Hello,

We are a start-up that lends out skilled hands at a distance. An expert sits at a desk, and a robot in another building does what the expert's arms and hands do. We need a two-armed, remotely controlled robot on a fixed stand, with a fingered hand on the right arm and a two-finger gripper on the left. Three a year will do, and the first must reach users soon.

It works at a bench 900 mm high. Either hand must carry 2 kg, such as a full bottle, up to 700 mm in front of the shoulders, and move at 1 m/s when it has to. The fingers should bend joint by joint like the operator's, who must feel how hard they touch. The gripper should open to at least 120 mm. We swap it for other tools, so it needs the face of ISO 9409-1-50-4-M6.

Our software runs two depth cameras, 90 x 25 x 25 mm, each with two M3 holes 45 mm apart. One watches the bench from above, the other the gripper.

People stand beside the robot. We want no open gears, and smooth surfaces from shoulder to elbow. There must be a stop button on the robot and one at the operator's desk. Neither a stop nor a power cut may let an arm or its load fall.

It runs six hours a day in dry rooms, from 230 V, rated at 1,500 W. The stand may take 700 x 700 mm of floor, which we can drill. Two people move it with a stair trolley, so please stay under 90 kg. Our technician must be able to change worn parts of the hand on site.

Each robot should cost us no more than €150,000 to build. Our builder is a prototype machine shop with one fitter for this job, and there is €5,000 in all for tooling.

Regards

The designer's answer:

**An outstretched arm with a bottle**

The hard case is 2 kg at full stretch over the bench. I set the shoulders at 1,200 mm, 300 mm above the bench top. The right arm is 300 mm to the elbow, 430 to the wrist and 120 to the grasp, 850 in all, so it reaches √(850² − 300²) = 795 mm forward. The left arm, with gripper, comes to 973 mm and reaches 925.

Each arm gets seven axes. Six would place the hand, but the elbow could not then move aside while the hand stays still, as the operator's does. The three shoulder axes meet in one point, which keeps the copying of a human arm simple.

The left arm is the heavier case. The bottle asks 2 × 9.81 × 0.973 = 19 N·m at the shoulder. I allow 10 kg of arm at 0.44 m, another 43, so 62 N·m. At the elbow the same sum gives about 31, and at the wrist bend 12.

Planetary gearboxes are cheap, but 0.1° of backlash at the shoulder is 1.7 mm at the gripper. I take strain wave gears with frameless motors. The large drive gives 0.74 × 160 × 0.72 = 85 N·m, and I rate it at 78. The medium one gives 0.47 × 120 × 0.72 = 41, rated at 38, or at 16 in the forearm twist. The small left wrist drives are rated at 16. At 120°/s the shoulder alone moves the right hand at 1.8 m/s, with the motor near 3,200 rpm.

A spring-applied brake sits on every motor shaft, where the gearing multiplies it: 0.7 × 160 = 112 N·m at the shoulder, 0.4 × 120 = 48 at the elbow and 0.2 × 120 = 24 at the left wrist. All exceed the loads above. A crossed roller bearing in each output takes the bending: the three sizes are good for about 490, 380 and 110 N·m, against 62 + 12 × 9.81 × 0.08 = 71 with the arm held still out to the side, as the first bearing sits 80 mm inward of the shoulder's centre.

There are twelve such drives, five right and seven left. For three robots a year I don't want twelve designs, so the three sizes share one rotor shaft, one centre tube and one driver board, and the housings and motors around them grow. Torque discs, with force sensors in the left wrist and the fingertips, measure the touch that the operator is to feel.

The links between the drives are milled from solid 7075, because the corners are short and highly stressed. Housings and plates are mostly 6061. Down to the elbow, the metal links of the left arm are those of the right, turned over where needed, so each program and fixture serves twice.

**Sixteen joints and no room in the palm**

Four digits with four joints each make sixteen. Linking joints would save motors, but then the fingers would not bend as the operator's do. An actuator of 16 mm diameter and 94 mm length fits each joint's need. The palm is 94 mm wide over its walls and 81 mm long, so not even a row of them fits inside. All sixteen therefore stand in the forearm, in a ring round the two wrist actuators, and pull ropes. That also keeps their 16 × 74 g = 1.2 kg nearer the elbow.

Each rope is a closed loop, so one actuator both bends and straightens its joint; a return spring would use up pull. The return strand runs round a small bronze pulley beside the rod, which keeps the loop's length constant. The longest travel is that of an end joint's loop, which also passes two earlier joints: 3 × 8 mm × π/2 = 37.7 mm for a fist, inside the 40 mm stroke.

The ropes run through lined steel coils. With friction of 0.1 and about 240° of turning, e^(−0.42) = 66% of the pull arrives while the wrist is straight, and less as it bends. A base joint then gets 320 N × 10 mm × 0.66 = 2.1 N·m. The base ropes are 0.9 mm tungsten that breaks at 1,270 N, against 800 N peak.

The coils must cross the right wrist near its centre, or they would be dragged at every bend. A rotary drive like the left wrist's would sit exactly there. So the right wrist is a hollow steel cross between two forks, moved by two push rods. With the wrist straight they could give 2 × 500 N × 35 mm = 35 N·m; I rate the joint at 8, because the lever shrinks toward the ends of travel.

**Power, stops and cables**

An enclosed 48 V, 1,500 W supply, the computer and the safety relay sit in an open frame under the shoulders. The robot's stop button, and later the desk's, opens the relay. It cuts the motor bus, the drives' only brake supply and the line that enables the motor bridges, so the brakes close whatever the software does. The finger and wrist actuators have brakes of their own, and the gripper's worm locks itself.

Power and data for the drives run from board to board through each 11 mm centre tube. The hand's 8 mm bundle won't fit beside that 4.2 mm bus, so it loops outside the right arm. The leads of gripper and wrist camera loop outside the left arm, where an in-line plug lets the tool be changed.

**A stand and covers without moulds**

The column is a welded steel box, 160 × 180 × 3 mm. Both shoulders at peak, 240 N·m, bend its top by about 240,000 × 969² / (2 × 210,000 × 9.8 × 10⁶) = 0.05 mm. The base plate is 600 mm square and takes four M12 anchors. Its four windows save about 6 kg on the trolley.

Moulds for the large shells would use up the tooling money. They are printed in PETG, with walls of mostly 2.5 mm. Small hand covers are printed in resin. The only mould is a small two-part one for the rubber fingertips.

For the single fitter most parts come in groups that can be tested on the bench: drives first, then shoulders on the chest plates, arms built outward, digits, and the actuator pack. The shoulder shells go on with their drives, the upper arm's shells once that arm is built, and the outer cable loops last. For service, the back of each finger segment comes off with two M2 screws, and the forearm's sleeve peels off the hand.

**Against the brief**

What is still asked for below isn't in the model yet, and must be settled before release.

- 2 kg at full stretch: met at every arm drive on my weight allowances, which need weighing. Whether the hand holds a bottle that it wraps round isn't shown: the finger forces must be worked out and tried on a full one. In a fingertip pinch it is missed: the end joint's rated 0.5 N·m over 41 mm is 12 N, which with friction of 0.5 on two sides holds about 1.2 kg. The controller must read the fingertip sensors and stop a pinch lift at 0.8 kg; may heavier things be wrapped?
- Right wrist under that load: to be tested. With both axes at their ends I estimate 3.5 N·m, against about 3.3 needed. The controller must keep a loaded wrist out of that corner: only one axis at a time may go near its end.
- 700 mm forward: met, 795 and 925.
- 1 m/s: met by calculation, 1.8. With people beside the robot, the contact tests below may allow less.
- Joint-by-joint fingers: met, 16 actuators for 16 joints. Feel: missed so far. The robot senses force, but a device at the desk that returns it must be chosen, then tested with the operator.
- Gripper: met, 140 mm, on the ISO face. Its hold on 2 kg is open: the rated 6 N·m gives 6 / (2 × 0.1) = 30 N at each jaw, which needs friction of 20 / (2 × 30) = 0.33. The bare PETG jaws must prove that in a test, or get rubber faces.
- Cameras: met; the head camera looks 38° down at the bench, the other stands beside the gripper.
- Stops and power cut: the drives' brake torques meet the loads; the brakes of the finger and wrist actuators and the circuit are to be tested. The button at the desk is missed so far: the robot has a socket for its lead, but a safe link from another building is still to be found. It must be safety-rated and stop the robot when it fails.
- No open gears: met at the arm drives, missed at the bought gripper, whose worm runs in an open slot 12 mm wide. A guard must cover the worm and gear teeth and leave the fingers free, or a gripper with enclosed gears replace it. The teeth rise about 3 mm out of the slot as the gripper opens, between bars that swing over it, so the guard's shape and the way to fit it are still to be worked out.
- Smooth to the elbow: met at the drives, missed at the outer cable loops, which can catch on things. The arm collar runs down to 1 mm above the next shell; a short one would leave about 45 mm of the twist drive's housing bare, with its screw heads. A printed sleeve covers the rear of each shoulder's pitch drive, which would otherwise be bare beside the chest. Elastic stays must hold the loops close in every pose without drawing them into the elbow's fold, which is to be tested.
- Floor: met, 600 × 600 mm.
- Mass: met by estimate, 77 kg.
- 1,500 W: not shown yet, as it rests on a supply that is 90% efficient. At 1,450 W the robot would draw 1,450 / 0.9 = 1,611 W at the socket, so the controller holds it to 1,350 W, which draws 1,350 / 0.9 = 1,500 W. A meter at the socket must set the final limit.
- Six hours a day: to be tested, above all rope wear and heat, under the forearm's sleeve and under the covers of the arm drives.
- Service on site: to be tested. New ropes need a hand press for their end sleeves, so one goes with each robot.
- €150,000 and €5,000 of tooling: not costed. Shared drive parts, links common to both arms and printed shells serve them, but every part, the fitter's hours and the tooling must be priced before release.
- First robot soon: no date yet. Delivery times of the bought drive parts and actuators must be asked for.

One more trade-off: the thick right forearm meets the upper arm at about 120° of elbow bend, so the controller stops the right elbow at 115°, where the left reaches 135°. That fold, or an arm at speed, can also hurt people beside it. Protection from both is missed so far: safety-rated monitoring of speed and force must be added, with limits set by contact tests.

design.py (build123d, millimetres) builds the pieces and their assembly, and ends with product, the parts list, where each made piece names the folder of its shop programs. Its other words: bodies: what moves as one, the first standing still; joins: how the copies of a body hold; joints: a tree, each at 0 in the pose drawn; loops: pins that close a linkage; couples: gears, screws, belts and cables; cables: drawn only; order: each copy with the way it comes from, and how far; show: about six seconds of the product at work; slings: cloth or cord fast to two bodies; yearly: how many are made in a year; spec: the ratings, loads, sizes and flows of such a product; drives: what moves each axis; tools: tool points with their payload; harnesses: wires and cables with their ends, holds and runs, cut to length. Part 1 of 5:

FILE: design.py
"""Two-arm avatar robot on a column: a wire-driven hand on the right arm, a two-finger gripper on the left."""

import math
from collections import defaultdict, namedtuple
from functools import cache

from build123d import *


CUT, KEEP = Mode.SUBTRACT, Mode.INTERSECT
PITCH = {2: 0.4, 2.5: 0.45, 3: 0.5, 4: 0.7, 5: 0.8, 6: 1, 10: 1.5}  # ISO 261
CLEAR = {2: 2.4, 2.5: 2.9, 3: 3.4, 4: 4.5, 5: 5.5, 6: 6.6, 10: 11, 12: 14}  # ISO 273


def frame(origin, z, x):
    return Plane(origin, x_dir=x, z_dir=z).location


def polar(radius, angle):
    return radius * math.cos(math.radians(angle)), radius * math.sin(math.radians(angle))


def circle_of(diameter, count, start=0):
    return [polar(diameter / 2, start + 360 * k / count) for k in range(count)]


def corners(u, v, u0=0, v0=0):
    return [(u0 + a * u, v0 + b * v) for a, b in ((-1, -1), (1, -1), (1, 1), (-1, 1))]


# Skeleton
SHOULDER_Z = 1200
SHOULDER_X, UPPER_ARM, RIGHT_FOREARM, LEFT_FOREARM, WRIST_OFFSET = 252, 300, 430, 283, 100
AXES = ("shoulder pitch", "shoulder roll", "arm twist", "elbow", "forearm twist", "wrist bend", "wrist deviation")
POSE = {"right": (46.2, 35.6, 50.8, 84.5, -42, 0, 0), "left": (80.5, 5, 45.8, 74.2, 43.2, -57, 101.5)}
# The controller also keeps links apart: neighbouring fingers spread together. The right elbow stops short of about 120 degrees, where its sleeve meets the upper arm
LIMITS = {"right": ((-60, 170), (-10, 130), (-90, 90), (0, 115), (-90, 90), (-70, 70), (-30, 30)),
          "left": ((-60, 170), (-10, 130), (-90, 90), (0, 135), (-90, 90), (-70, 70), (-90, 102))}
SPEEDS = (120, 120, 150, 150, 180, 180, 180)
# Rated and peak N m; rated is no more than motor x gearing x 0.72
ARM_TORQUES = ((78, 120), (78, 120), (38, 56), (38, 56), (16, 25))
TORQUES = {"right": ARM_TORQUES + ((8, 12),) * 2, "left": ARM_TORQUES + ((16, 25),) * 2}

# Joint drives: diameters by size. z runs from the output face to the rear
Drive = namedtuple("Drive", "size outer ring ring_count ring_screw screw body rear motor out out_count out_screw torque gear roller")
Gear = namedtuple("Gear", "size spline circle cup length teeth boss cup_count ratio")
Roller = namedtuple("Roller", "code bore outside width race start")
GEAR_25, GEAR_20 = Gear("L", 85, 75, 64, 17, 7, 24, 12, 160), Gear("M", 70, 62, 51, 14, 6, 20, 8, 120)  # flat cup sets of sizes 25 and 20
# Stock thin-section crossed roller bearings, good for static moments of about 490, 380 and 110 N m
ROLLER_80, ROLLER_70, ROLLER_60 = Roller("RA8008", 80, 96, 8, 87, 3), Roller("RA7008", 70, 86, 8, 77, 3), Roller("RAU6005", 60, 71, 5, 66, 2)
LARGE = Drive("L", 108, 102, 16, 3, 4, 86, 78, 70, 66, 8, 5, 0.74, GEAR_25, ROLLER_80)
MEDIUM = Drive("M", 100, 93, 12, 4, 4, 78, 70, 60, 54, 6, 4, 0.47, GEAR_20, ROLLER_70)
SMALL = Drive("S", 85, 79, 12, 3, 3, 71, 64, 50, 46, 6, 4, 0.3, GEAR_20, ROLLER_60)
# Each axis's brake, and its N m: through the gearing 113, 48 and 24, which holds the rated torque and slips under the peak
BRAKES = (("L", 0.7),) * 2 + (("M", 0.4),) * 2 + (("S", 0.2),) * 3
ABUTMENT, CUP_BOSS, CUP_PILOT, SPLINE_THREAD = 3, 40, 1, {"L": 6, "M": 7, "S": 4.4}
Z_LIP, Z_HUB, Z_BOSS, Z_SENSOR, Z_MOTOR, Z_HEADS, Z_FLARE, Z_BRAKE, Z_SPLIT, Z_WEB, Z_REAR, Z_BOARD = 1, 21, 22.5, 27, 31, 39, 50, 57, 60, 66, 72, 79
Z_STATOR, Z_CODE, Z_BEARINGS, Z_SHAFT_END, Z_TUBE_END = (41, 56), (73, 77), (7, 35, Z_WEB), 74.5, 77.6
SHAFT, SHAFT_NOSE, SHAFT_BORE, WAVE_SEAT, WAVE_FLATS, ROTOR_SEAT, HUB_FLATS, TUBE, CABLE_BORE, PILOT = 20, 17, 14, 19, 17.2, 24, 21, 12, 11, 26
BEARING_D, NOSE_BEARING_D, TUBE_BEARING_D, BEARING_W, SEAL_D = 27, 23, 18, 4, 27  # 6704, 6703, 6701
BRAKE_SCREWS = circle_of(48, 3, 90)
CUP_CIRCLE, CUP_DOWEL_L, BEARING_FLOAT, MOTOR_TRACK = 33, 6, 0.5, (34, 39)
REAR_ANGLES, SENSOR_LEAD_ANGLE, DOWEL_ANGLE, DOWEL_HOLE = (50, 90, 130, 230, 270, 310), 25, 70, 3.03
MOTOR_LEAD, BRAKE_LEAD = polar(24.5, 270), polar(24, 135)
BOARD_D, BOARD_T, SEAT_BORE, SEAT_T, FOOT_T = 56, 1.6, 58, 8, 10
SLIP, PRESS, BOND, NIP = 0.02, 0.01, 0.05, 0.02

# Links: where each drive's output face lies, with the arm hanging and the chest toward +x
J1_FACE, J2_FACE, J3_FACE, J4_FACE, J5_FACE, J6_FACE, J7_FACE = 72, 32, 78, 38, 71, 23, 75
J1_SEAT = frame((J1_FACE, 0, 0), (1, 0, 0), (0, -1, 0))
J2_CASE = frame((0, J2_FACE, 0), (0, -1, 0), (1, 0, 0))
J2_OUT = frame((0, J2_FACE, 0), (0, -1, 0), (0, 0, -1))
J3_OUT = frame((0, 0, -J3_FACE), (0, 0, -1), (0, 1, 0))
J3_CASE = frame((0, 0, -J3_FACE), (0, 0, -1), (1, 0, 0))
J4_OUT = frame((-J4_FACE, 0, -UPPER_ARM), (1, 0, 0), (0, 0, 1))
J4_CASE = frame((-J4_FACE, 0, 0), (1, 0, 0), (0, 3, -4))
J5_OUT = frame((0, 0, -J5_FACE), (0, 0, -1), (0, 1, 0))
J5_SEAT = frame((0, 0, -J5_FACE), (0, 0, -1), (-1, 0, 0))
J6_CASE = frame((-J6_FACE, 0, -LEFT_FOREARM), (1, 0, 0), (0, 0, 1))
J6_OUT = frame((-J6_FACE, 0, 0), (1, 0, 0), (0, 0, 1))
J7_CASE = frame((0, -J7_FACE, -WRIST_OFFSET), (0, 1, 0), (-3, 0, 4))
J7_OUT = frame((0, -J7_FACE, 0), (0, 1, 0), (0, 0, 1))
STEM, YOKE_HALF, UPRIGHT_T, SADDLE_HALF = 25, 38, 16, 21
SPINE_DEEP, SPINE_IN, SPINE_OUT, SPINE_PAD, SPINE_HALF = 18, 30, 46, 52, 18
ARM_TOP, FOREARM_TOP = -(J3_FACE + Z_REAR + SEAT_T), -(J5_FACE + Z_REAR + SEAT_T)

# Shells
WALL = 2.5
DOME_R, BARREL_R, NECK_R, NECK_END, LID_Y, COLLAR_R, ELBOW_R, WRIST_R = 67, 58, 57, 104, -62, 54, 53.5, 47
LID_SCREWS = circle_of(110, 6, 30)
FRONT_SCREWS, BACK_SCREWS = [(67, -14), (67, 14)], [(67, -6), (67, 6)]
CHEEK_SCREWS, COLLAR_SCREW = [(-17, -48), (17, -48)], [(0, -73)]
ARM_SCREWS, ELBOW_SCREWS = [(0, -184), (0, -234)], [(-11, -228), (11, -228), (-14, -261), (14, -261)]
FOREARM_SCREWS, KEY_HOLES = [(37.5, -182), (37.5, -216)], [(-25, -152), (-22, -180)]
CAP_D, CAP_T, CHEEK_T, CAP_SCREWS = 96, 4, 11, circle_of(82, 6, 30)
CUP_POSTS = [polar(32.5, 160), polar(32.5, 335)]

# Pedestal and torso
BASE, PLATE_T, COLUMN_W, COLUMN_D, COLUMN_Y, COLUMN_WALL, COLUMN_R = 600, 9.53, 160, 180, 30, 3, 9
COLUMN_SCREWS = corners(70, 70)
DECK_Z, DECK_T, WAIST_H = 1136, 19.05, 110
WAIST_Z = DECK_Z - DECK_T - WAIST_H
COLUMN_L = WAIST_Z - 4 * PLATE_T
POSTS, POST = corners(122, 108, 0, 20), 20
UNITS = {"Supply": (-90, 37.5, 40, 200, 81), "Safety relay": (-43, -30, 45, 100, 70), "Converter": (20, -62, 70, 50, 72),
         "Computer": (86, -12, 50, 150, 100), "Shunt": (32, 76, 48, 98, 26)}  # x, y, width, depth, height
PANEL_T, PANEL_SCREWS, STOP_AT, REMOTE_AT, RESET_AT, INLET_Z, EARTH_AT = 1.9, corners(122, 30, 0, 55), (0, 70), (45, 25), (45, 70), 20, (-20, 112)
CHEST_HALF, CHEST_T, CHEST_D, CHEST_H = 34, 12.7, 150, 156
CHEST_SCREWS = [(s * (CHEST_HALF + CHEST_T / 2), y) for s in (-1, 1) for y in (-58, 0, 58)]
SURROUND_SCREWS = [(s * (CHEST_HALF + CHEST_T / 2), z) for s in (-1, 1) for z in (22, 112)]
POWER_SCREWS, FOOT_SCREWS = corners(62, 50, 0, 78), [(-46, -94), (46, -94)]
MOUNT_SCREWS, MOUNT_END = circle_of(102, 6), SHOULDER_X - J1_FACE - CHEST_HALF - CHEST_T
PITCH_SLEEVE_SCREW = [(0, MOUNT_END - 13)]
TOP_Z, TOP_T, TOP_SCREWS = DECK_Z + CHEST_H, 4.76, [(-90, -62), (90, -62), (-130, 108), (130, 108)]
NECK_Y, NECK_W, NECK_H, NECK_T, NECK_SCREWS = -38, 60, 118, 7.94, (-25, -16, 16, 25)
SEAT_SCREWS = [(-25, NECK_H - 8), (25, NECK_H - 8)]
CAMERA_SCREWS = [(-22.5, 0), (22.5, 0)]  # two M3, 45 apart, entered 3 deep at most
HEAD_CAMERA, CAMERA_WINDOW = Pos(0, 4, NECK_H + 30) * Rot(128, 0, 0), (-41, 41, -8.5, 8.5, 8)

# Left tool
BEAM_IN, BEAM_OUT, TOOL_FACE, COUPLING_T = 44, 52, 65, 14
TOOL_SCREWS, TOOL_PIN, SENSOR_SCREWS = circle_of(50, 4, 45), circle_of(50, 1, 90), corners(10, 29)  # ISO 9409-1-50-4-M6
RING_SCREWS, RING_FIXINGS, RAIL_HOLES = circle_of(104, 12, 15), corners(22, 38), [(y, -10.5) for y in (-64, -14.5, 35)]
WRIST_CAMERA = Pos(0, 74, 60)
OUTER_PIVOT, INNER_PIVOT, GRIP_LINK, GRIP_POSE, JAW_FACE = (30.6, 55), (12.7, 61.5), 100, 6, 31.5
GRIP_LIMITS = round(math.degrees(math.asin((JAW_FACE - OUTER_PIVOT[0]) / GRIP_LINK)), 2), 45  # from where the jaws meet
TIP_SCREWS, GRIPPER_LAMP = [(0, 22), (0, 38)], frame((0, 34.5, 6), (0, 1, 0), (1, 0, 0))

# Right forearm
SLEEVE_TURN, SLEEVE_ROWS, CLOTH = 19, ((-100, 71), (-114, 90.5), (-350, 87)), 1
CUFF_END, CUFF_R, CUFF_RIBS = -458, 78, 72
MOTOR_PLATE_Z, LINER_PLATE_Z, HAND_BOARD_Z, BULKHEAD_T, LINER_PLATE_T, BULKHEAD, BAY_RIM = -293, -350, -171, 8, 6, 61, 70.5
FOREARM_POSTS, HAND_BOARD_SCREWS = corners(33, 25), circle_of(104, 4, 45)
BAYS = [(SLEEVE_TURN + 45 * k, side) for k in range(8) for side in (-1, 1)]
BAY_R, BAY_OFFSET, ROD_OUT, GUIDE, CLAMP_T, CLAMP_L = 54, 11, 41.5, 4, 5, 8
RETURN_AT, RETURN_PITCH, RETURN_W, RETURN_SLOT, GUIDE_AT = 11.5, 12, 3, 3.3, (3, 10)  # from each rod: outward, and round the forearm
RETURN_ANCHOR, RETURN_EXIT, RETURN_Z = (RETURN_AT, RETURN_PITCH / 2), (RETURN_AT, -RETURN_PITCH / 2), MOTOR_PLATE_Z - BULKHEAD_T / 2
RETURN_AXLE = BAY_RIM - BAY_R - RETURN_AT, -4
# The bay of each digit's spread, base, middle and end joint: the loops that pull hardest have the straightest way to the wrist
DIGIT_BAYS = {"index": (12, 14, 9, 13), "middle": (4, 0, 7, 5), "ring": (3, 1, 6, 2), "thumb": (11, 15, 8, 10)}
FINGER_CASE, WRIST_CASE = (16, 94, 10, 6), (28, 104, 16 - SLIP, 12)  # actuators: diameter, length, nose (an M10 x 1 thread, a plain pilot), rod
WRIST_CASE_SCREWS = circle_of(22, 4, 45)
# With these balls 500 N on a rod gives 35 N m with the wrist straight, and 8.6 or more at the end of either axis; no dead centre lies in the range
WRIST_RODS, WRIST_BALL, ROD_BALL_X, BALL_FOOT, BALL_HEAD, PUSH_ROD = [(0, -31), (0, 31)], (-38, 35, -6), -10, 8, 5.5, 80
CROSS, TRUNNION, CROSS_BUSH, FORK_IN, FORK_OUT, FORK_R, FORK_BASE = 18, 6, 8, 19, 25, 8, 8
FORK_SCREWS, HAND_SCREWS = corners(14, 10, 6), corners(6, 12, -1.5)

# Hand: x toward the fingertips, y toward the index finger, z out of the back
PALM_START, PALM_IN, PALM_TOP, PALM_T = 30, -14.2, 16.4, 3.04
KNUCKLE, PHALANGES, LINK_R = 18, {"Proximal": 42, "Middle": 30, "Distal": 22}, 4.5
KNUCKLE_WALL, KNUCKLE_LUG, LUG_OUT, CHEEK_IN, CHEEK_OUT, FINGER_HALF, FINGER_DEEP = (2, 7), (11.3, 14), 6.95, 7.1, 9.6, 10.5, 9.8
PIN, BUSH, BUSH_W, KEY, PULLEY_W, IDLER_W, IDLER_GROOVE, FLANGE = 3, 6, 2.5, 2, 2.2, 3.6, 2.65, 0.6
ROPE, BASE_ROPE, ROPE_GROOVE, LINER, FERRULE, SLEEVE_D, SLEEVE_L = 0.8, 0.9, 1, 1.6, 2.1, 2, 5  # tungsten ropes that break at 1000 and 1270 N
# Rated and peak N of a finger actuator. With the wrist straight, friction of 0.1 leaves 66% or more at a base joint: over 2 and 5 N m.
# The drivers hold the other loops to 560 N. In a grasp all loops of a digit bend its base joint, and none pulls more than 220 N there
TENDON_PULL = 320, 800
Pulley = namedtuple("Pulley", "name pitch keys anchor")  # anchor: the direction of the sleeve's pocket, which stays wrapped through the joint's range
SPREAD_PULLEY, BASE_PULLEY, PULLEY = (Pulley(name, pitch, [(x, -y), (x, y)], anchor) for name, pitch, x, y, anchor in (("Spread pulley", 20, 4.5, 6, 0), ("Base pulley", 20, 7, 2.5, 45), ("Pulley", 16, 4.2, 2.5, 45)))
# Across a finger, for each segment: the slot between its lugs, its drive pulley and that pulley's lane, and the lane of its loop's idlers
Bend = namedtuple("Bend", "slot pulley lane idlers")
BENDS = {"Proximal": Bend((-4.85, 4.85), BASE_PULLEY, 3.75, None), "Middle": Bend((-3.3, 2.65), PULLEY, -2.2, -2.95), "Distal": Bend((-1.65, 2.65), PULLEY, 1.55, 0.8)}
SPREAD_LANE, PADS = KNUCKLE_LUG[1] + PULLEY_W / 2, {"Proximal": (17.5, 30.5), "Middle": (11.7, 18.3)}
TRAY_SEAM, FINGER_SCREWS = -1.5, {"Proximal": (22, 1.5), "Middle": (12, 1.5), "Distal": (12, 1.5)}
TIP_FACE, TIP_STEM, TIP_BORE, TIP_DEPTH, TIP_PIN = 16, 5, 5.03, 5.5, 2.6
TIP_RIM, NAIL_SCREWS = 6.5, [(-2, 10.5), (2, 10.5)]
FINGER_ROOTS = {"index": (106, 31), "middle": (106, 0), "ring": (98, -31)}
THUMB_X, THUMB_Y = 88, 15.5
THUMB_WINDOW = THUMB_Y, -2
THUMB_ROOT = frame((THUMB_X, THUMB_Y, -35), (-1, 0, 0), (0, 0, -1))
DIGIT_POSE = {"index": (0, 23, 19, 9), "middle": (-0.5, 23, 19, 9), "ring": (-1.5, 21, 19, 9), "thumb": (0, 15, 20, 15)}
DIGIT_AXES = (("spread", (-15, 15), 2), ("base", (0, 90), 5), ("middle joint", (0, 90), 2.8), ("end joint", (0, 90), 1.3))
PALM_SCREWS, HAND_COVER_SCREWS = [(35, -19), (35, 19), (83, -44.5), (88, 44.5)], [(58, -32), (58, 32), (96, -15.5), (96, 15.5)]
THUMB_SCREWS, PALM_BOARD_SCREWS = corners(9, 9.5, THUMB_X, THUMB_Y), [(66, -20), (66, 20)]

# Wiring
ARM_BUS, HAND_BUS = ["+48V", "GND", "CANH", "BRAKE_48V", "+48V", "GND", "CANL", "STO"], ["+24V"] * 3 + ["CANH"] + ["GND"] * 3 + ["CANL"]
SAFE_LINES = {"BRAKE_48V": ("orange", 0.75), "STO": ("yellow", 0.01)}  # the safety relay's own outputs: colour, amps to an arm
# USB Type-C at both ends: net, colour, the host's pin and the camera's; the SuperSpeed pairs cross over
USB_CORES = (("VBUS", "red 0.34 mm2", "A4", "A4"), ("USB_GND", "black 0.34 mm2", "A1", "A1"), ("CC", "brown", "A5", "A5"), ("D+", "green", "A6", "A6"), ("D-", "white", "A7", "A7"),
             ("HOST_TX+", "orange", "A2", "B11"), ("HOST_TX-", "violet", "A3", "B10"), ("DRAIN", "grey", "B12", "B12"), ("HOST_RX+", "yellow", "B11", "A2"), ("HOST_RX-", "blue", "B10", "A3"))
DATA_LINES = ["RIGHT_H", "RIGHT_L", "LEFT_H", "LEFT_L", "HAND_H", "HAND_L", "GRIP_A", "GRIP_B"]
POWER_SOCKETS = {"J1": (42, 114), "J2": (-10, 105), "J3": (18, 97), "J4": (38, 64), "J5": (-44, 100), "J6": (-40, 48), "J7": (-32, 122), "J8": (8, 120), "J9": (-29, 31)}
BAY_SOCKET, WRIST_SOCKET, PALM_SOCKET, HAND_INLET, THUMB_SOCKET = (52, 6), (-17, 8), (14, 0), SLEEVE_TURN + 45, (69.6, 32)
KNUCKLE_BOARD, KNUCKLE_BOARD_T, KNUCKLE_SOCKETS = (-3.5, 7, -17.5, 5.5), 0.8, ((1.5, 0), (3.5, -11.2))
BUS_SOCKETS, INLET_R, PEG = (-25.6, 10.2), 20, 3
MOUNT_H, WIRE_LANE, PAD_LEADS = 3.6, 6.8, {"Proximal": (28, 7.5), "Middle": (16, -7.5)}
ARM_PAD, LEFT_ARM_PAD = (frame((-25, s * 53.2, -262), (0, s, 0), (0, 0, -1)) for s in (1, -1))
FOREARM_PAD, CLIP = frame((10, 47, -182), (0, 1, 0), (0, 0, 1)), Pos(-80, 42, 0)


def digit_nets(k=""):
    return ["+3V3", "GND", "SCL", f"SDA{k}", f"TOUCH{k}A", "+3V3", f"TOUCH{k}B", "+3V3"]


# Sketches and features

def spot(axis, point, along):
    """The point whose sketch coordinates are (x, y) across Z, (y, z) across X or (x, z) across Y."""
    u, v = point
    return Vector({"X": (along, u, v), "Y": (u, along, v), "Z": (u, v, along)}[axis])


def across(axis, along):
    return {"X": Plane.YZ.offset(along), "Y": Plane.XZ.offset(-along), "Z": Plane.XY.offset(along)}[axis]


def joined(arcs):
    """The face inside a round of corners (one point) and arcs (three points), joined by lines."""
    edges = []
    for arc, following in zip(arcs, arcs[1:] + arcs[:1]):
        if len(arc) == 3:
            edges.append(Edge.make_three_point_arc(*arc))
        if (arc[-1] - following[0]).length > 1e-6:
            edges.append(Edge.make_line(arc[-1], following[0]))
    return Face(Wire(edges))


def outline(*points):
    """A polygon; a third number rounds that corner."""
    arcs = []
    for k, (u, v, *radius) in enumerate(points):
        corner = Vector(u, v)
        if not any(radius):
            arcs.append([corner])
            continue
        back, on = ((Vector(points[j % len(points)][:2]) - corner).normalized() for j in (k - 1, k + 1))
        half, r = math.acos(back.dot(on)) / 2, radius[0]
        arcs.append([corner + back * (r / math.tan(half)), corner + (back + on).normalized() * (r / math.sin(half) - r), corner + on * (r / math.tan(half))])
    return joined(arcs)


def belt(*discs):
    """What a belt encloses that runs anticlockwise round discs (u, v, radius) and points (u, v)."""
    discs = [(*d, 0)[:3] for d in discs]
    normals = [math.degrees(math.atan2(b[1] - a[1], b[0] - a[0]) - math.acos((a[2] - b[2]) / math.dist(a[:2], b[:2]))) for a, b in zip(discs, discs[1:] + discs[:1])]
    return joined([[Vector(u, v) + Vector(polar(r, normals[k - 1] + share * ((normals[k] - normals[k - 1]) % 360))) for share in ((0, 0.5, 1) if r else (0,))] for k, (u, v, r) in enumerate(discs)])


def oblong(u0, u1, v0, v1, r=0):
    return outline((u0, v0, r), (u1, v0, r), (u1, v1, r), (u0, v1, r))


def symmetric(*half):
    """A polygon given by its half on one side of the u axis."""
    return outline(*half, *[(p[0], -p[1], *p[2:]) for p in reversed(half)])


def prism(axis, sketch, start, end, mode=Mode.ADD, at=Location()):
    extrude(at * (across(axis, start) * sketch), abs(end - start), dir=heading(at, spot(axis, (0, 0), end - start)), mode=mode)


def rounds(axis, points, d, start, end, mode=Mode.ADD, at=Location()):
    add([at * Solid.make_cylinder(d / 2, abs(end - start), Plane(spot(axis, p, start), z_dir=spot(axis, (0, 0), end - start))) for p in points], mode=mode)


def holes(axis, points, d, start, end, at=Location()):
    rounds(axis, points, d, start, end, CUT, at)


def tapped(axis, points, m, start, end, at=Location()):
    """Blind threads, with the tap drill's run-out."""
    holes(axis, points, m, start, end, at)
    holes(axis, points, m - PITCH[m], end, end + math.copysign(2.5 * PITCH[m], end - start), at)


def reamed(axis, points, d, start, end, at=Location()):
    """Blind fits, with the drill's run-out."""
    holes(axis, points, d, start, end, at)
    holes(axis, points, round(d - 0.2, 1), end, end + math.copysign(1, end - start), at)


def countersunk(axis, points, m, start, end, at=Location()):
    """Holes for ISO 10642 heads."""
    holes(axis, points, CLEAR[m], start, end, at)
    add([at * Solid.make_cone(1.12 * m, 0.5 * m, 0.62 * m, Plane(spot(axis, p, start), z_dir=spot(axis, (0, 0), end - start))) for p in points], mode=CUT)


def turned(*profile, mode=Mode.ADD, at=Location()):
    """Revolves (diameter, z) about Z; a third number chamfers that corner, or rounds it if negative."""
    flat, points = [Vector(p[0] / 2, p[1]) for p in profile], []
    for k, (d, z, *edge) in enumerate(profile):
        if edge and edge[0] > 0:
            points += [tuple(flat[k] + (flat[j % len(flat)] - flat[k]).normalized() * edge[0])[:2] for j in (k - 1, k + 1)]
        else:
            points.append((d / 2, z, *[-e for e in edge]))
    revolve(at * (Plane.XZ * outline(*points)), Axis.Z.located(at), mode=mode)


def ring(inner, outer, start, end, mode=Mode.ADD):
    turned((inner, start), (outer, start), (outer, end), (inner, end), mode=mode)


def where(at, *point):
    return (at * Pos(*point)).position


def heading(at, way):
    return (where(at, *way) - at.position).normalized()


CENTRE = [(0, 0)]


# Standard parts

def hex_socket(flats, top, depth):
    prism("Z", outline(*circle_of(flats / math.cos(math.pi / 6), 6)), top, top - depth, CUT)


@cache
def cap_screw(m, length):
    head, key = {2: (3.8, 1.5), 2.5: (4.5, 2), 3: (5.5, 2.5), 4: (7, 3), 5: (8.5, 4), 6: (10, 5)}[m]
    with BuildPart() as screw:
        turned((0, -length), (m, -length), (m, 0), (head, 0), (head, m, m / 10), (0, m))
        hex_socket(key, m, m / 2)
    return screw.part


@cache
def flat_screw(m, length):
    with BuildPart() as screw:
        turned((0, -length), (m, -length), (m, -0.62 * m), (2.24 * m, 0), (0, 0))
        hex_socket({3: 2, 4: 2.5, 5: 3, 6: 4, 10: 6}[m], 0, m / 2)
    return screw.part


@cache
def tapping_screw(d, length):
    with BuildPart() as screw:
        turned((0, -length), (d / 5, -length), (d, 0.8 * d - length), (d, 0), (1.9 * d, 0), (1.9 * d, 0.8 * d, 0.3 * d), (0, 0.8 * d))
        for turn in (0, 90):
            prism("Z", oblong(-d / 2, d / 2, -d / 9, d / 9), d, d / 3, CUT, Rot(0, 0, turn))
    return screw.part


@cache
def dowel(d, length):
    with BuildPart() as pin:
        turned((0, 0), (d, 0, 0.3), (d, length, 0.3), (0, length))
    return pin.part


@cache
def plain_ring(inner, outer, start, end):
    with BuildPart() as part:
        ring(inner, outer, start, end)
    return part.part


@cache
def standoff(m, height, stud):
    with BuildPart() as part:
        prism("Z", outline(*circle_of({2.5: 4, 3: 5.5}[m] / math.cos(math.pi / 6), 6)), 0, height)
        rounds("Z", CENTRE, m, 0, -stud)
        holes("Z", CENTRE, m, height, height - 2 * m)
    return part.part


@cache
def tie_mount():
    with BuildPart() as mount:
        prism("Z", oblong(-5, 5, -5, 5, 1), 0, 1.2)
        prism("Z", oblong(-4, 4, -2.5, 2.5), 1.2, MOUNT_H)
        prism("Z", oblong(-1.8, 1.8, -3, 3), 1.2, 2.5, CUT)
    return mount.part


# Joint drives

def ring_screws(size):
    return circle_of(size.ring, size.ring_count, 180 / size.ring_count)


def rear_screws(size):
    return [polar(size.rear / 2, angle) for angle in REAR_ANGLES]


def out_screws(size):
    return circle_of(size.out, size.out_count, 180 / size.out_count)


def spline_screws(size):
    return circle_of(size.gear.circle, 12, 0 if size is LARGE else 15)


def cup_screws(size):
    return circle_of(CUP_CIRCLE, size.gear.cup_count)


def cup_dowels(size):
    """In every second gap between the screws; they carry the joint's torque. Boss and torque disc are reamed as a pair."""
    return circle_of(CUP_CIRCLE, size.gear.cup_count // 2, 180 / size.gear.cup_count)


def out_dowel(size):
    return [polar(size.out / 2, 90 / size.out_count)]


def sensor_lead(size):
    return [polar(size.rear / 2, SENSOR_LEAD_ANGLE)]


def case_screws(size):
    return circle_of(size.rear, 2)


def case_dowel(size):
    return [polar(size.rear / 2, DOWEL_ANGLE)]


def gear_room(size):
    return max(size.roller.race, size.gear.spline) + ABUTMENT


def roller_end(size):
    return size.roller.start + size.roller.width


def gear_split(size):
    """Where the bearing housing meets the gear housing."""
    return roller_end(size) + 2


def gear_front(size):
    return Z_SENSOR + CUP_PILOT - size.gear.length


def register(size):
    """The bore that centres the brake housing."""
    return max(size.motor, SEAT_BORE) + BOND


def output_seat(size, at, thickness):
    """Where a link meets a drive's output: H7 pilot bore, bolt circle and dowel hole."""
    holes("Z", CENTRE, PILOT, 0, -thickness, at)
    holes("Z", out_screws(size), CLEAR[size.out_screw], 0, -thickness, at)
    if thickness > CHEEK_T:
        reamed("Z", out_dowel(size), DOWEL_HOLE, 0, -5, at)
    else:
        holes("Z", out_dowel(size), DOWEL_HOLE, 0, -thickness, at)


def rear_seat(size, at=Location()):
    """Where a link carries a drive by its rear face."""
    for points, d in ((CENTRE, SEAT_BORE), (rear_screws(size), CLEAR[size.screw]), (sensor_lead(size), 3.4), (case_dowel(size), DOWEL_HOLE)):
        holes("Z", points, d, Z_REAR, Z_REAR + SEAT_T, at)


@cache
def make_motor_housing(size):
    seat = Z_BEARINGS[1]
    ledge = [(register(size), Z_STATOR[1]), (size.motor + BOND, Z_STATOR[1], 0.4)] if size.motor < SEAT_BORE else []
    with BuildPart() as housing:
        turned((size.motor - 4, Z_MOTOR, 0.4), (size.outer, Z_MOTOR, 0.4), (size.outer, Z_HEADS + 1), (size.body, Z_FLARE), (size.body, Z_SPLIT, 0.4),
               (register(size), Z_SPLIT, 0.4), *ledge, (size.motor + BOND, Z_STATOR[0]), (size.motor - 4, Z_STATOR[0]), (size.motor - 4, Z_HEADS + 1.2), (25, Z_HEADS + 1.2),
               (25, seat + BEARING_W), (BEARING_D - PRESS, seat + BEARING_W), (BEARING_D - PRESS, seat, 0.4), (size.motor - 4, seat))
        holes("Z", ring_screws(size), CLEAR[size.ring_screw], Z_MOTOR, Z_HEADS)
        holes("Z", ring_screws(size), {3: 6.4, 4: 7.8}[size.ring_screw], Z_HEADS, Z_FLARE)
        tapped("Z", rear_screws(size), size.screw, Z_SPLIT, Z_SPLIT - 11.5)
        tapped("Z", case_screws(size), 2.5, Z_SPLIT, Z_SPLIT - 8)
        holes("Z", case_dowel(size), DOWEL_HOLE, Z_SPLIT, Z_MOTOR)
        holes("Z", sensor_lead(size), 3.4, Z_MOTOR, Z_SPLIT)
    return housing.part


@cache
def make_gear_housing(size):
    """Its spigot enters the bearing's seat. It is faced to the measured outer ring, and nips that as the housings meet."""
    room, mouth, spigot, split, front = gear_room(size), size.roller.race + ABUTMENT, size.roller.outside - SLIP, gear_split(size), gear_front(size)
    neck = [(room, front - 0.5), (mouth, front - 0.5)] if room > mouth else []
    with BuildPart() as housing:
        turned((mouth, roller_end(size) - NIP), (spigot, roller_end(size) - NIP, 0.3), (spigot, split), (size.outer, split, 0.4), (size.outer, Z_SENSOR, 0.4), (room, Z_SENSOR, 0.4), *neck)
        holes("Z", ring_screws(size), CLEAR[size.ring_screw], split, Z_SENSOR)
    return housing.part


@cache
def make_bearing_housing(size):
    (_, _, seat, _, race, start), split = size.roller, gear_split(size)
    with BuildPart() as housing:
        turned((race + ABUTMENT, Z_LIP), (size.outer, Z_LIP, 0.5), (size.outer, split, 0.4), (seat + PRESS, split, 0.4), (seat + PRESS, start), (race + ABUTMENT, start))
        holes("Z", ring_screws(size), size.ring_screw, Z_LIP, split)
    return housing.part


@cache
def make_brake_housing(size):
    room, lip, pilot = max(size.motor - 4, 54), Z_WEB + BEARING_W + 0.5, register(size) - SLIP
    with BuildPart() as housing:
        turned((room, Z_SPLIT - 3.5), (pilot, Z_SPLIT - 3.5, 0.3), (pilot, Z_SPLIT), (size.body, Z_SPLIT, 0.4), (size.body, Z_REAR, 0.4), (SEAT_BORE - SLIP, Z_REAR), (SEAT_BORE - SLIP, Z_REAR + 3, 0.4),
               (55, Z_REAR + 3), (55, Z_REAR), (23, Z_REAR), (23, lip), (BEARING_D + PRESS, lip), (BEARING_D + PRESS, Z_WEB, 0.4), (room, Z_WEB))
        for points, d in ((rear_screws(size), CLEAR[size.screw]), (sensor_lead(size), 3.4), (case_screws(size), CLEAR[2.5]), (case_dowel(size), 3 - PRESS)):
            holes("Z", points, d, Z_SPLIT, Z_REAR)
        holes("Z", case_screws(size), 4.9, Z_REAR, Z_REAR - 3)
        holes("Z", BRAKE_SCREWS, CLEAR[2.5], Z_WEB, Z_REAR)
        holes("Z", [MOTOR_LEAD, BRAKE_LEAD], 4.5, Z_WEB, Z_REAR)
    return housing.part


@cache
def make_output_flange(size):
    """Carries the torque from circular spline to link, and centres both, the rotor shaft and the tube in the output bearing.
    That bearing's inner ring lies between a shoulder and the spline in the large drive, and between a shoulder and the clamp ring in the others.
    The large one's shoulder is faced to the measured ring, so that the spline nips it."""
    seat, front, collar = Z_BEARINGS[0], gear_front(size), size.gear.cup + 1 - SLIP
    journal, shoulder, start, end, rim = size.roller.bore + PRESS, size.roller.race - ABUTMENT, size.roller.start, roller_end(size), size.gear.circle + 6
    outside = {"L": [(shoulder, 0, 0.4), (shoulder, start + NIP), (journal, start + NIP), (journal, front, 0.3)],
               "M": [(journal, 0, 0.4), (journal, end), (shoulder, end), (shoulder, front, 0.4)],
               "S": [(journal, 0, 0.4), (journal, end), (shoulder, end), (shoulder, end + 0.5), (rim, end + 0.5), (rim, front, 0.3)]}[size.size]
    recess = [(27, front + 1), (27, seat + BEARING_W)]
    with BuildPart() as flange:
        turned((CABLE_BORE, -2, 0.8), (PILOT - SLIP, -2, 0.4), (PILOT - SLIP, 0), *outside, (collar, front), (collar, front + 1, 0.3), *recess,
               (NOSE_BEARING_D - PRESS, seat + BEARING_W, 0.4), (NOSE_BEARING_D - PRESS, seat), (21, seat), (21, seat - 1), (TUBE + 0.03, seat - 1, 0.4), (TUBE + 0.03, 0), (CABLE_BORE, 0))
        holes("Z", out_screws(size), size.out_screw, 0, front + 1)  # the link's screws enter 10 at most, and stay 1 or more short of the spline
        tapped("Z", spline_screws(size), 3, front, front - SPLINE_THREAD[size.size])
        reamed("Z", out_dowel(size), 3 - PRESS, 0, 4)
    return flange.part


@cache
def make_clamp_ring(size):
    """Faced to lie flush with the output flange, so that the link holds it against the bearing's inner ring."""
    bore, outside, length = size.roller.bore + BOND, size.roller.race - ABUTMENT, size.roller.start
    with BuildPart() as part:
        turned((bore, 0), (outside, 0), (outside, length), (bore, length, 0.3))
    return part.part


@cache
def make_rotor_shaft():
    (nose, middle, rear), seat, pocket = Z_BEARINGS, SHAFT + PRESS, TUBE_BEARING_D - PRESS
    with BuildPart() as shaft:
        turned((SHAFT_BORE, nose), (SHAFT_NOSE + PRESS, nose, 0.4), (SHAFT_NOSE + PRESS, nose + BEARING_W), (WAVE_SEAT, nose + BEARING_W, 0.3), (WAVE_SEAT, middle - 2), (seat, middle - 0.5),
               (seat, middle + BEARING_W), (22.4, middle + BEARING_W), (22.4, Z_STATOR[0]), (26, Z_STATOR[0]), (26, Z_STATOR[0] + 2), (ROTOR_SEAT - BOND, Z_STATOR[0] + 2),
               (ROTOR_SEAT - BOND, rear - 1, 0.3), (22.4, rear - 1), (22.4, rear), (seat, rear), (seat, Z_SHAFT_END, 0.3),
               (pocket, Z_SHAFT_END, 0.3), (pocket, Z_SHAFT_END - BEARING_W), (16, Z_SHAFT_END - BEARING_W), (16, rear + BEARING_W), (SHAFT_BORE, rear + BEARING_W))
        for side in (-1, 1):  # flats that drive the brake disc and the wave generator; its hub stops on their ends
            prism("Z", oblong(side * HUB_FLATS / 2, side * 13, -13, 13), Z_BRAKE + 1, rear, CUT)
            prism("Z", oblong(side * WAVE_FLATS / 2, side * 13, -13, 13), nose, Z_HUB, CUT)
    return shaft.part


@cache
def make_centre_tube():
    with BuildPart() as tube:
        ring(CABLE_BORE, TUBE, 0, Z_TUBE_END)
    return tube.part


def roller_outer(size):
    return plain_ring(size.roller.race + 0.1, size.roller.outside, size.roller.start, roller_end(size))


def roller_inner(size):
    return plain_ring(size.roller.bore, size.roller.race, size.roller.start, roller_end(size))


@cache
def circular_spline(size):
    span = gear_front(size), gear_front(size) + size.gear.teeth
    with BuildPart() as spline:
        ring(size.gear.cup + 1, size.gear.spline, *span)
        holes("Z", spline_screws(size), CLEAR[3], *span)
    return spline.part


@cache
def flexspline(size):
    """Its h6 boss is centred in the torque disc."""
    d, mouth, bore, boss, foot = size.gear.cup, gear_front(size) + 1.5, size.gear.boss, CUP_BOSS - PRESS, Z_SENSOR + CUP_PILOT
    with BuildPart() as cup:
        turned((d - 1, mouth), (d + 0.6, mouth), (d + 0.6, Z_SENSOR - 0.6), (boss, Z_SENSOR - 0.6), (boss, foot, 0.3), (bore, foot), (bore, Z_BOSS), (boss, Z_BOSS), (boss, Z_SENSOR - 1.4), (d - 1, Z_SENSOR - 1.4))
        holes("Z", cup_screws(size), 3, Z_BOSS, foot)
        reamed("Z", cup_dowels(size), DOWEL_HOLE, foot, Z_MOTOR - CUP_DOWEL_L - 0.5)
    return cup.part


@cache
def wave_generator(size):
    """Its hub is ordered with a two-flat bore."""
    start = Z_BEARINGS[0] + BEARING_W + 0.5
    with BuildPart() as wave:
        ring(WAVE_SEAT + 0.03, 25, start, Z_HUB)
        ring(25, size.gear.cup - 1.1, gear_front(size) + 1.5, gear_front(size) + size.gear.teeth)
        for side in (-1, 1):
            prism("Z", oblong(side * (WAVE_FLATS + BOND) / 2, side * 10, -5, 5), start, Z_HUB)
    return wave.part


@cache
def torque_sensor(size):
    with BuildPart() as sensor:
        ring(SEAL_D, size.outer, Z_SENSOR, Z_MOTOR)
        holes("Z", CENTRE, CUP_BOSS, Z_SENSOR, Z_SENSOR + CUP_PILOT)  # H7, true to both spigots
        ring(gear_room(size) - 3, gear_room(size) - SLIP, Z_SENSOR - 1.5, Z_SENSOR)
        ring(size.motor - 7, size.motor - 4 - SLIP, Z_MOTOR, Z_MOTOR + 1.5)
        holes("Z", ring_screws(size), CLEAR[size.ring_screw], Z_SENSOR, Z_MOTOR)
        holes("Z", cup_screws(size), CLEAR[3], Z_SENSOR, Z_MOTOR)
        holes("Z", cup_dowels(size), 3 - PRESS, Z_SENSOR, Z_MOTOR)
    return sensor.part


@cache
def stator(size):
    (front, back), bore = Z_STATOR, 0.6 * size.motor + 1
    with BuildPart() as part:
        turned((bore + 2, front, -1.5), (size.motor, front), (size.motor, back), (bore + 2, back, -1.5), (bore + 2, back - 2.5), (bore, back - 2.5), (bore, front + 2.5), (bore + 2, front + 2.5))
    return part.part


@cache
def brake_magnet():
    with BuildPart() as brake:
        ring(28, 44, Z_BRAKE + 0.5, Z_WEB)
        ring(25.4, 28, Z_WEB - 2, Z_WEB - BEARING_FLOAT)  # clear of the rear bearing's outer ring, which the wave washer slides forward
        rounds("Z", BRAKE_SCREWS + [BRAKE_LEAD], 5.4, Z_WEB - 5, Z_WEB)
        ring(27, 35, Z_BRAKE + 1.9, Z_BRAKE + 3.6, CUT)
        holes("Z", BRAKE_SCREWS, 2.5, Z_WEB, Z_WEB - 5)
    return brake.part


@cache
def brake_disc():
    with BuildPart() as disc:
        ring(ROTOR_SEAT, 27, Z_BRAKE + 1, Z_BRAKE + 6)
        ring(ROTOR_SEAT, 34.6, Z_BRAKE + 2, Z_BRAKE + 3.5)
        for side in (-1, 1):
            prism("Z", oblong(side * (HUB_FLATS + BOND) / 2, side * 12, -6, 6), Z_BRAKE + 1, Z_BRAKE + 6)
    return disc.part


@cache
def make_drive_board():
    with BuildPart() as board:
        ring(CABLE_BORE + 1, BOARD_D, 0, BOARD_T)
        holes("Z", BRAKE_SCREWS, 2.7, 0, BOARD_T)
    return board.part


@cache
def motor_code_ring():
    """Its sleeve stops on the rear bearing's inner ring. The read chip lies over the track's outer edge, where the field turns in the board's plane."""
    (web, top), (inner, outer), bore, foot = Z_CODE, MOTOR_TRACK, SHAFT + 0.04, Z_WEB + BEARING_W
    with BuildPart() as part:
        turned((bore, foot), (22.2, foot), (22.2, web), (outer, web), (outer, top), (inner, top), (inner, web + 1), (bore, web + 1))
    return part.part


@cache
def output_code_ring():
    """A master track of 32 pole pairs round a nonius track of 31; its face is set flush with the tube's end."""
    with BuildPart() as part:
        turned((TUBE + 0.03, Z_SHAFT_END), (14, Z_SHAFT_END), (14, Z_TUBE_END - 1.5), (30, Z_TUBE_END - 1.5), (30, Z_TUBE_END), (TUBE + 0.03, Z_TUBE_END))
    return part.part


# Pedestal

def unit_feet(name):
    _, _, width, depth, _ = UNITS[name]
    return [(0, -depth / 2 - 5)] + ([(side * (width / 2 + 5), 45) for side in (-1, 1)] if name == "Supply" else [(0, depth / 2 + 5)])


def unit_screws(name):
    return [(UNITS[name][0] + x, UNITS[name][1] + y) for x, y in unit_feet(name)]


@cache
def make_base_plate():
    with BuildPart() as plate:
        prism("Z", oblong(-BASE / 2, BASE / 2, -BASE / 2, BASE / 2, 50), 0, PLATE_T)
        holes("Z", corners(260, 260), CLEAR[12], 0, PLATE_T)  # M12 floor anchors
        countersunk("Z", COLUMN_SCREWS, 10, 0, PLATE_T)
        for turn in range(0, 360, 90):
            prism("Z", outline((140, -55, 20), (250, -135, 20), (250, 135, 20), (140, 55, 20)), 0, PLATE_T, CUT, Rot(0, 0, turn))
    return plate.part


def column_section(grow):
    return oblong(-COLUMN_W / 2 - grow, COLUMN_W / 2 + grow, -COLUMN_D / 2 - grow, COLUMN_D / 2 + grow, COLUMN_R + grow)


@cache
def make_column():
    with BuildPart() as tube:
        prism("Z", column_section(0), 0, COLUMN_L)
        prism("Z", column_section(-COLUMN_WALL), 0, COLUMN_L, CUT)
    return tube.part


@cache
def make_column_flange():
    with BuildPart() as flange:
        prism("Z", column_section(6), 0, PLATE_T)
        prism("Z", oblong(-56, 56, -66, 66, 25), 0, PLATE_T, CUT)
        holes("Z", COLUMN_SCREWS, 10, 0, PLATE_T)
    return flange.part


@cache
def make_waist_plate():
    with BuildPart() as plate:
        prism("Z", oblong(-132, 132, -98, 138, 3), 0, PLATE_T)
        holes("Z", POSTS, CLEAR[6], 0, PLATE_T)
        countersunk("Z", COLUMN_SCREWS, 10, PLATE_T, 0, Pos(0, COLUMN_Y))
        holes("Z", [EARTH_AT, *(p for name in UNITS for p in unit_screws(name))], 4, 0, PLATE_T)
    return plate.part


@cache
def make_waist_post():
    with BuildPart() as post:
        prism("Z", oblong(-POST / 2, POST / 2, -POST / 2, POST / 2), 0, WAIST_H)
        tapped("Z", CENTRE, 6, 0, 14)
        tapped("Z", CENTRE, 6, WAIST_H, WAIST_H - 14)
        holes("Y", [(0, z) for _, z in PANEL_SCREWS[1:3]], 4, -POST / 2, POST / 2)
    return post.part


@cache
def make_rear_panel():
    with BuildPart() as panel:
        prism("Z", oblong(-132, 132, 1, WAIST_H - 1, 3), 0, PANEL_T)
        holes("Z", PANEL_SCREWS, CLEAR[4], 0, PANEL_T)
        holes("Z", [STOP_AT], 22.3, 0, PANEL_T)  # IEC 60947-5-1
        holes("Z", [REMOTE_AT, RESET_AT], 16.3, 0, PANEL_T)
        prism("Z", oblong(-16.5, 16.5, -12.5, 12.5, 2), 0, PANEL_T, CUT, Pos(-UNITS["Supply"][0], INLET_Z))
        for x in (-104, -96, -88, -48, -40, -32, 74, 82, 90, 98, 106):
            prism("Z", belt((x, 25 if x < 0 else 42, 2), (x, 85, 2)), 0, PANEL_T, CUT)
    return panel.part


@cache
def make_deck():
    with BuildPart() as deck:
        prism("Z", symmetric((-110, 160, 12), (40, 160, 12), (70, 192, 12), (150, 192, 12)), 0, DECK_T, at=Rot(0, 0, 90))
        prism("Z", oblong(-26, 26, -55, 70, 12), 0, DECK_T, CUT)
        for side in (-1, 1):
            prism("Z", oblong(side * 68, side * 135, -55, 105, 20), 0, DECK_T, CUT)
        holes("Z", POSTS + CHEST_SCREWS, CLEAR[6], 0, DECK_T)
        tapped("Z", FOOT_SCREWS, 4, DECK_T, DECK_T - 9)
    return deck.part


@cache
def waist_unit(name):
    _, _, width, depth, height = UNITS[name]
    with BuildPart() as unit:
        prism("Y", oblong(-width / 2, width / 2, 0, height, 2), -depth / 2, depth / 2)
        for x, y in unit_feet(name):
            prism("Z", belt((x, y, 5), (0, y if x else 0, 5)), 0, 2)
        holes("Z", unit_feet(name), CLEAR[4], 0, 2)
        if name == "Supply":  # inlet IEC 60320 C14
            prism("Y", oblong(-16, 16, INLET_Z - 12, INLET_Z + 12, 2), depth / 2, depth / 2 + 4)
    return unit.part


@cache
def stop_button():
    with BuildPart() as button:
        turned((0, -40), (20, -40), (20, -12), (22, -12), (22, 0), (30, 0), (30, 10), (20, 10), (20, 16), (40, 16), (40, 28, -6), (0, 30))
    return button.part


@cache
def stop_socket():
    """M12, A-coded, to IEC 61076-2-101."""
    with BuildPart() as part:
        turned((0, -12), (16, -12), (16, 0), (20, 0), (20, 3.5), (14.5, 3.5), (14.5, 12), (0, 12))
    return part.part


@cache
def reset_button():
    with BuildPart() as button:
        turned((0, -25), (14, -25), (14, -12), (16, -12), (16, 0), (20, 0), (20, 6, 0.5), (16, 6), (16, 4), (15, 4), (15, 5.5, 0.5), (0, 5.5))
    return button.part


# Chest and head

@cache
def make_chest_plate():
    """x runs fore and aft, y up from the deck, z out from the inner face."""
    axis = Pos(0, SHOULDER_Z - DECK_Z)
    with BuildPart() as plate:
        prism("Z", oblong(-CHEST_D / 2, CHEST_D / 2, 0, CHEST_H), 0, CHEST_T)
        holes("Z", CENTRE, 90, 0, CHEST_T, axis)
        holes("Z", MOUNT_SCREWS, CLEAR[5], 0, CHEST_T, axis)
        holes("Z", POWER_SCREWS, 3, 0, CHEST_T)
        edge = [(y, CHEST_T / 2) for _, y in CHEST_SCREWS[:3]]
        tapped("Y", edge, 6, 0, 12.5)
        tapped("Y", edge, 6, CHEST_H, CHEST_H - 13)
        for side in (-1, 1):
            tapped("X", [(z, CHEST_T / 2) for _, z in SURROUND_SCREWS[:2]], 3, side * CHEST_D / 2, side * (CHEST_D / 2 - 7))
    return plate.part


@cache
def make_shoulder_mount():
    with BuildPart() as mount:
        turned((SEAT_BORE, Z_REAR, 0.4), (92, Z_REAR, 2), (92, MOUNT_END - 8), (114, MOUNT_END - 8, 1.5), (114, MOUNT_END), (90 - SLIP, MOUNT_END), (90 - SLIP, MOUNT_END + 2, 0.4),
               (86, MOUNT_END + 2), (86, Z_REAR + SEAT_T), (SEAT_BORE, Z_REAR + SEAT_T))
        rear_seat(LARGE)
        holes("Z", MOUNT_SCREWS, 5, MOUNT_END - 8, MOUNT_END)
        holes("X", PITCH_SLEEVE_SCREW, 3, -50, 50)
    return mount.part


@cache
def make_shoulder_sleeve():
    """Covers the rear of the pitch drive, from the neck of the dome to the mount's flange."""
    front, foot, inside = NECK_END - J1_FACE + 1, MOUNT_END - 8, LARGE.outer + 2
    with BuildPart() as sleeve:
        turned((inside, front), (2 * NECK_R, front), (2 * NECK_R, foot), (92.2, foot), (92.2, foot - 10), (inside, foot - 10))
        holes("X", PITCH_SLEEVE_SCREW, CLEAR[3], -60, 60)
        for side in (-1, 1):
            holes("X", PITCH_SLEEVE_SCREW, 6.2, side * 49, side * 60)
    return sleeve.part


@cache
def make_power_board():
    with BuildPart() as board:
        prism("Z", oblong(-68, 68, 22, 134, 3), 0, BOARD_T)
        holes("Z", POWER_SCREWS, 3.2, 0, BOARD_T)
        holes("Z", [(0, SHOULDER_Z - DECK_Z)], 36, 0, BOARD_T)
        holes("Z", [(-5.17, -6.025), (10.87, -6.025)], PEG, 0, BOARD_T, Pos(POWER_SOCKETS["J4"]))  # pegs of the Mega-Fit header
    return board.part

@cache
def make_chest_surround():
    back = -CHEST_D / 2
    with BuildPart() as surround:
        prism("Y", symmetric((0, 62), (5, 62), (22, 45, 12), (40, 39, 30), (95, 39, 30), (106, 45, 6), (112, 54), (116, 54), (116, 38, 2), (134, 38, 2)), back, back - 11, at=Rot(0, -90, 0))
        prism("Y", oblong(-36, 36, 5.5, 132.5, 3), back - 11, back - 13)
        prism("Y", oblong(-32.5, 32.5, 9, 129, 3), back, back - 13, CUT)
        for side in (-1, 1):
            prism("X", outline((back, 0), (back, 5), (back - 22, 5, 5), (back - 34, 2), (back - 34, 0)), side * 32, side * 62)
        holes("Y", SURROUND_SCREWS, CLEAR[3], back, back - 11)
        holes("Y", SURROUND_SCREWS, 6.2, back - 4, back - 11)
        holes("Z", FOOT_SCREWS, CLEAR[4], 0, 5)
        for x, y in FOOT_SCREWS:
            prism("Z", oblong(x - 11, x + 11, y - 4.5, y + 4.5, 2), 3, 6, CUT)
    return surround.part


@cache
def make_chest_back():
    with BuildPart() as panel:
        prism("Z", oblong(-CHEST_HALF - CHEST_T, CHEST_HALF + CHEST_T, 1, CHEST_H - 1, 3), 0, PANEL_T)
        holes("Z", SURROUND_SCREWS, CLEAR[3], 0, PANEL_T)
    return panel.part


def top_plan(inset, ends=0):
    return symmetric((-88 + inset, 128 - inset * 0.7 - 0.6 * ends, 45 - inset), (35, 175 - inset - ends, 80 - inset), (135 - inset, 175 - inset - 0.6 * ends, 32 - inset))


@cache
def make_top_plate():
    with BuildPart() as plate:
        prism("Z", top_plan(14), 0, TOP_T, at=Rot(0, 0, 90))
        prism("Z", oblong(-26, 26, 5, 65, 12), 0, TOP_T, CUT)
        holes("Z", CHEST_SCREWS, CLEAR[6], 0, TOP_T)
        holes("Z", TOP_SCREWS, CLEAR[3], 0, TOP_T)
        holes("Z", [(x, NECK_Y) for x in NECK_SCREWS], CLEAR[4], 0, TOP_T)
    return plate.part


@cache
def make_top_cover():
    """A white rim that hangs round the top plate and falls away under its ends; z = 0 is the plate's underside."""
    def sections(rows):
        return [Rot(0, 0, 90) * (across("Z", z) * top_plan(*inset)) for z, *inset in rows]
    brim = (0, 4, 22)
    with BuildPart() as cover:
        loft(sections(((-32, 0.6), (-20, 0), (-9, 1, 6), brim)))
        loft(sections((brim, (5, 11, 50))))
        prism("Z", oblong(-175, 175, -100, 140), -40, 10, KEEP)  # a land at each end, to stand on the printer's bed
        loft(sections(((-32, 3.1), (-25, 2.5), (-18, 2.5, 0.5), (-11, 3.1, 5.5), (-8, 4, 10))), ruled=True, mode=CUT)
        prism("Z", top_plan(13.5), 0, 5, CUT, Rot(0, 0, 90))
        prism("Z", top_plan(18, 20), -8, 0, CUT, Rot(0, 0, 90))
        rounds("Z", TOP_SCREWS, 24, -10, 0)
        holes("Z", TOP_SCREWS, 2.3, -10, 0)
        prism("Y", oblong(-69, 69, -40, -16, 3), -95, -75, CUT)
        prism("Z", oblong(-48, 48, -76, 0), -9, 0, CUT)
    return cover.part


@cache
def make_neck():
    with BuildPart() as neck:
        prism("Y", oblong(-NECK_W / 2, NECK_W / 2, 0, NECK_H), -NECK_T / 2, NECK_T / 2)
        prism("Y", belt((0, 64, 20), (0, 93, 20)), -NECK_T, NECK_T, CUT)
        prism("Y", oblong(-10, 10, 8, 36, 3.5), -NECK_T, NECK_T, CUT)
        tapped("Z", [(x, 0) for x in NECK_SCREWS], 4, 0, 9)
        holes("Y", SEAT_SCREWS, 3, -NECK_T, NECK_T)
    return neck.part


@cache
def make_camera_seat():
    back = NECK_T / 2
    with BuildPart() as seat:
        prism("Y", oblong(-29, 29, NECK_H - 13, NECK_H + 5, 2), back, back + 4)
        prism("Y", oblong(-19, 19, NECK_H - 20, NECK_H - 4, 4), back, back + 4, CUT)
        prism("Y", oblong(-15, 15, NECK_H, NECK_H + 26), back, back + 13)
        prism("Z", oblong(-29, 29, -11, 7, 3), -4, 0, at=HEAD_CAMERA)
        prism("Z", oblong(-30, 30, -12.8, 13), 0, 25, CUT, HEAD_CAMERA)
        holes("Z", CAMERA_SCREWS, CLEAR[3], -4, 0, HEAD_CAMERA)
        holes("Z", CAMERA_SCREWS, 6.2, -4, -3, HEAD_CAMERA)
        holes("Y", SEAT_SCREWS, CLEAR[3], back, back + 4)
    return seat.part


@cache
def camera():
    with BuildPart() as case:
        prism("Z", oblong(-45, 45, -12.5, 12.5, 11), 0, 25)
        fillet(case.edges().group_by(Axis.Z)[0], 3)
        fillet(case.edges().group_by(Axis.Z)[-1], 1.5)
        prism("Z", oblong(*CAMERA_WINDOW), 24, 25, CUT)
        holes("Z", CAMERA_SCREWS, 3, 0, 5)
        for side in (-1, 1):  # vents
            for x in range(-24, 25, 12):
                prism("Y", belt((x - 4.5, 5.5, 0.7), (x + 4.5, 5.5, 0.7)), side * 11, side * 13, CUT)
    return case.part


@cache
def camera_window():
    with BuildPart() as window:
        prism("Z", oblong(*CAMERA_WINDOW), 24, 25)
        holes("Z", [(-32, 0), (-17, 0), (12, 0), (33, 0)], 9, 24.6, 25)
    return window.part


# Arm links

@cache
def make_shoulder_yoke():
    """Two ribs brace the corner, on either side of the cable's way."""
    inner, outer, back = J2_FACE - Z_REAR, J2_FACE - Z_REAR - SEAT_T, J1_FACE - FOOT_T
    with BuildPart() as yoke:
        prism("Y", oblong(28, back, -YOKE_HALF, YOKE_HALF), inner, -20)
        prism("Y", oblong(0, back, -19, 19, 10), inner, -20, CUT)
        prism("X", oblong(inner, 0, -19, 19, 10), 0, back, CUT)
        holes("Y", CENTRE, LARGE.body + 2, inner, -20)
        prism("X", belt((0, 0, 41), (42, -12), (42, 12)), back, J1_FACE)
        prism("X", belt((0, 0, 41), (-20, YOKE_HALF), (-20, -YOKE_HALF)), back, J1_FACE)
        prism("X", oblong(outer, -20, -YOKE_HALF, YOKE_HALF), back, J1_FACE)
        prism("Y", belt((0, 0, 44), (back, -YOKE_HALF), (back, YOKE_HALF)), outer, inner)
        for side in (-1, 1):  # clears the neck of the dome
            prism("X", outline((outer, side * 24), (-34, side * (YOKE_HALF + 3)), (outer, side * (YOKE_HALF + 3))), 44, J1_FACE, CUT)
        output_seat(LARGE, J1_SEAT, FOOT_T)
        rear_seat(LARGE, J2_CASE)
        holes("Y", [(51, 0)], 13, outer, inner)
        tapped("Y", FRONT_SCREWS, 3, outer, outer + 6)
        tapped("Y", BACK_SCREWS, 3, 42, 36)
    return yoke.part


def bracket_foot(grow=0):
    half = ((STEM, J2_FACE), (STEM, J2_FACE + FOOT_T), (STEM - 6, J2_FACE + UPRIGHT_T))
    return belt((0, 0, 40 + grow), *((x + grow, y + grow) for x, y in half), *((-x - grow, y + grow) for x, y in reversed(half)))


@cache
def make_shoulder_bracket():
    top, floor, back = FOOT_T - J3_FACE, J2_FACE + FOOT_T, J2_FACE + UPRIGHT_T
    with BuildPart() as bracket:
        prism("Z", bracket_foot(), -J3_FACE, top)
        prism("Y", belt((0, 0, 41), (-STEM, top), (STEM, top)), J2_FACE, back)
        prism("Y", belt((0, 0, 7.5), (0, -55, 7.5)), floor, back, CUT)
        output_seat(LARGE, J2_OUT, UPRIGHT_T)
        holes("Z", out_screws(LARGE), 9.4, -FOOT_T, -UPRIGHT_T, J2_OUT)
        output_seat(MEDIUM, J3_OUT, FOOT_T)
        holes("Y", [(0, -57.5)], 10, J2_FACE, floor)
        tapped("Y", CHEEK_SCREWS, 3, back, back - 6)
        for side in (-1, 1):
            tapped("X", COLLAR_SCREW, 3, side * 40, side * 34)
    return bracket.part


def arm_foot(at):
    """The ring that carries a twist drive, in one piece with the spine below it."""
    prism("Z", belt((0, 0, 41), (-SPINE_OUT, SPINE_HALF), (-SPINE_OUT, -SPINE_HALF)), Z_REAR, Z_REAR + SEAT_T, at=at)
    rear_seat(MEDIUM, at)


def spine_plan(grow=0):
    half = SPINE_HALF + grow
    return belt((0, -UPPER_ARM, 38 + grow), (half, -222), (half, ARM_TOP), (-half, ARM_TOP), (-half, -222))
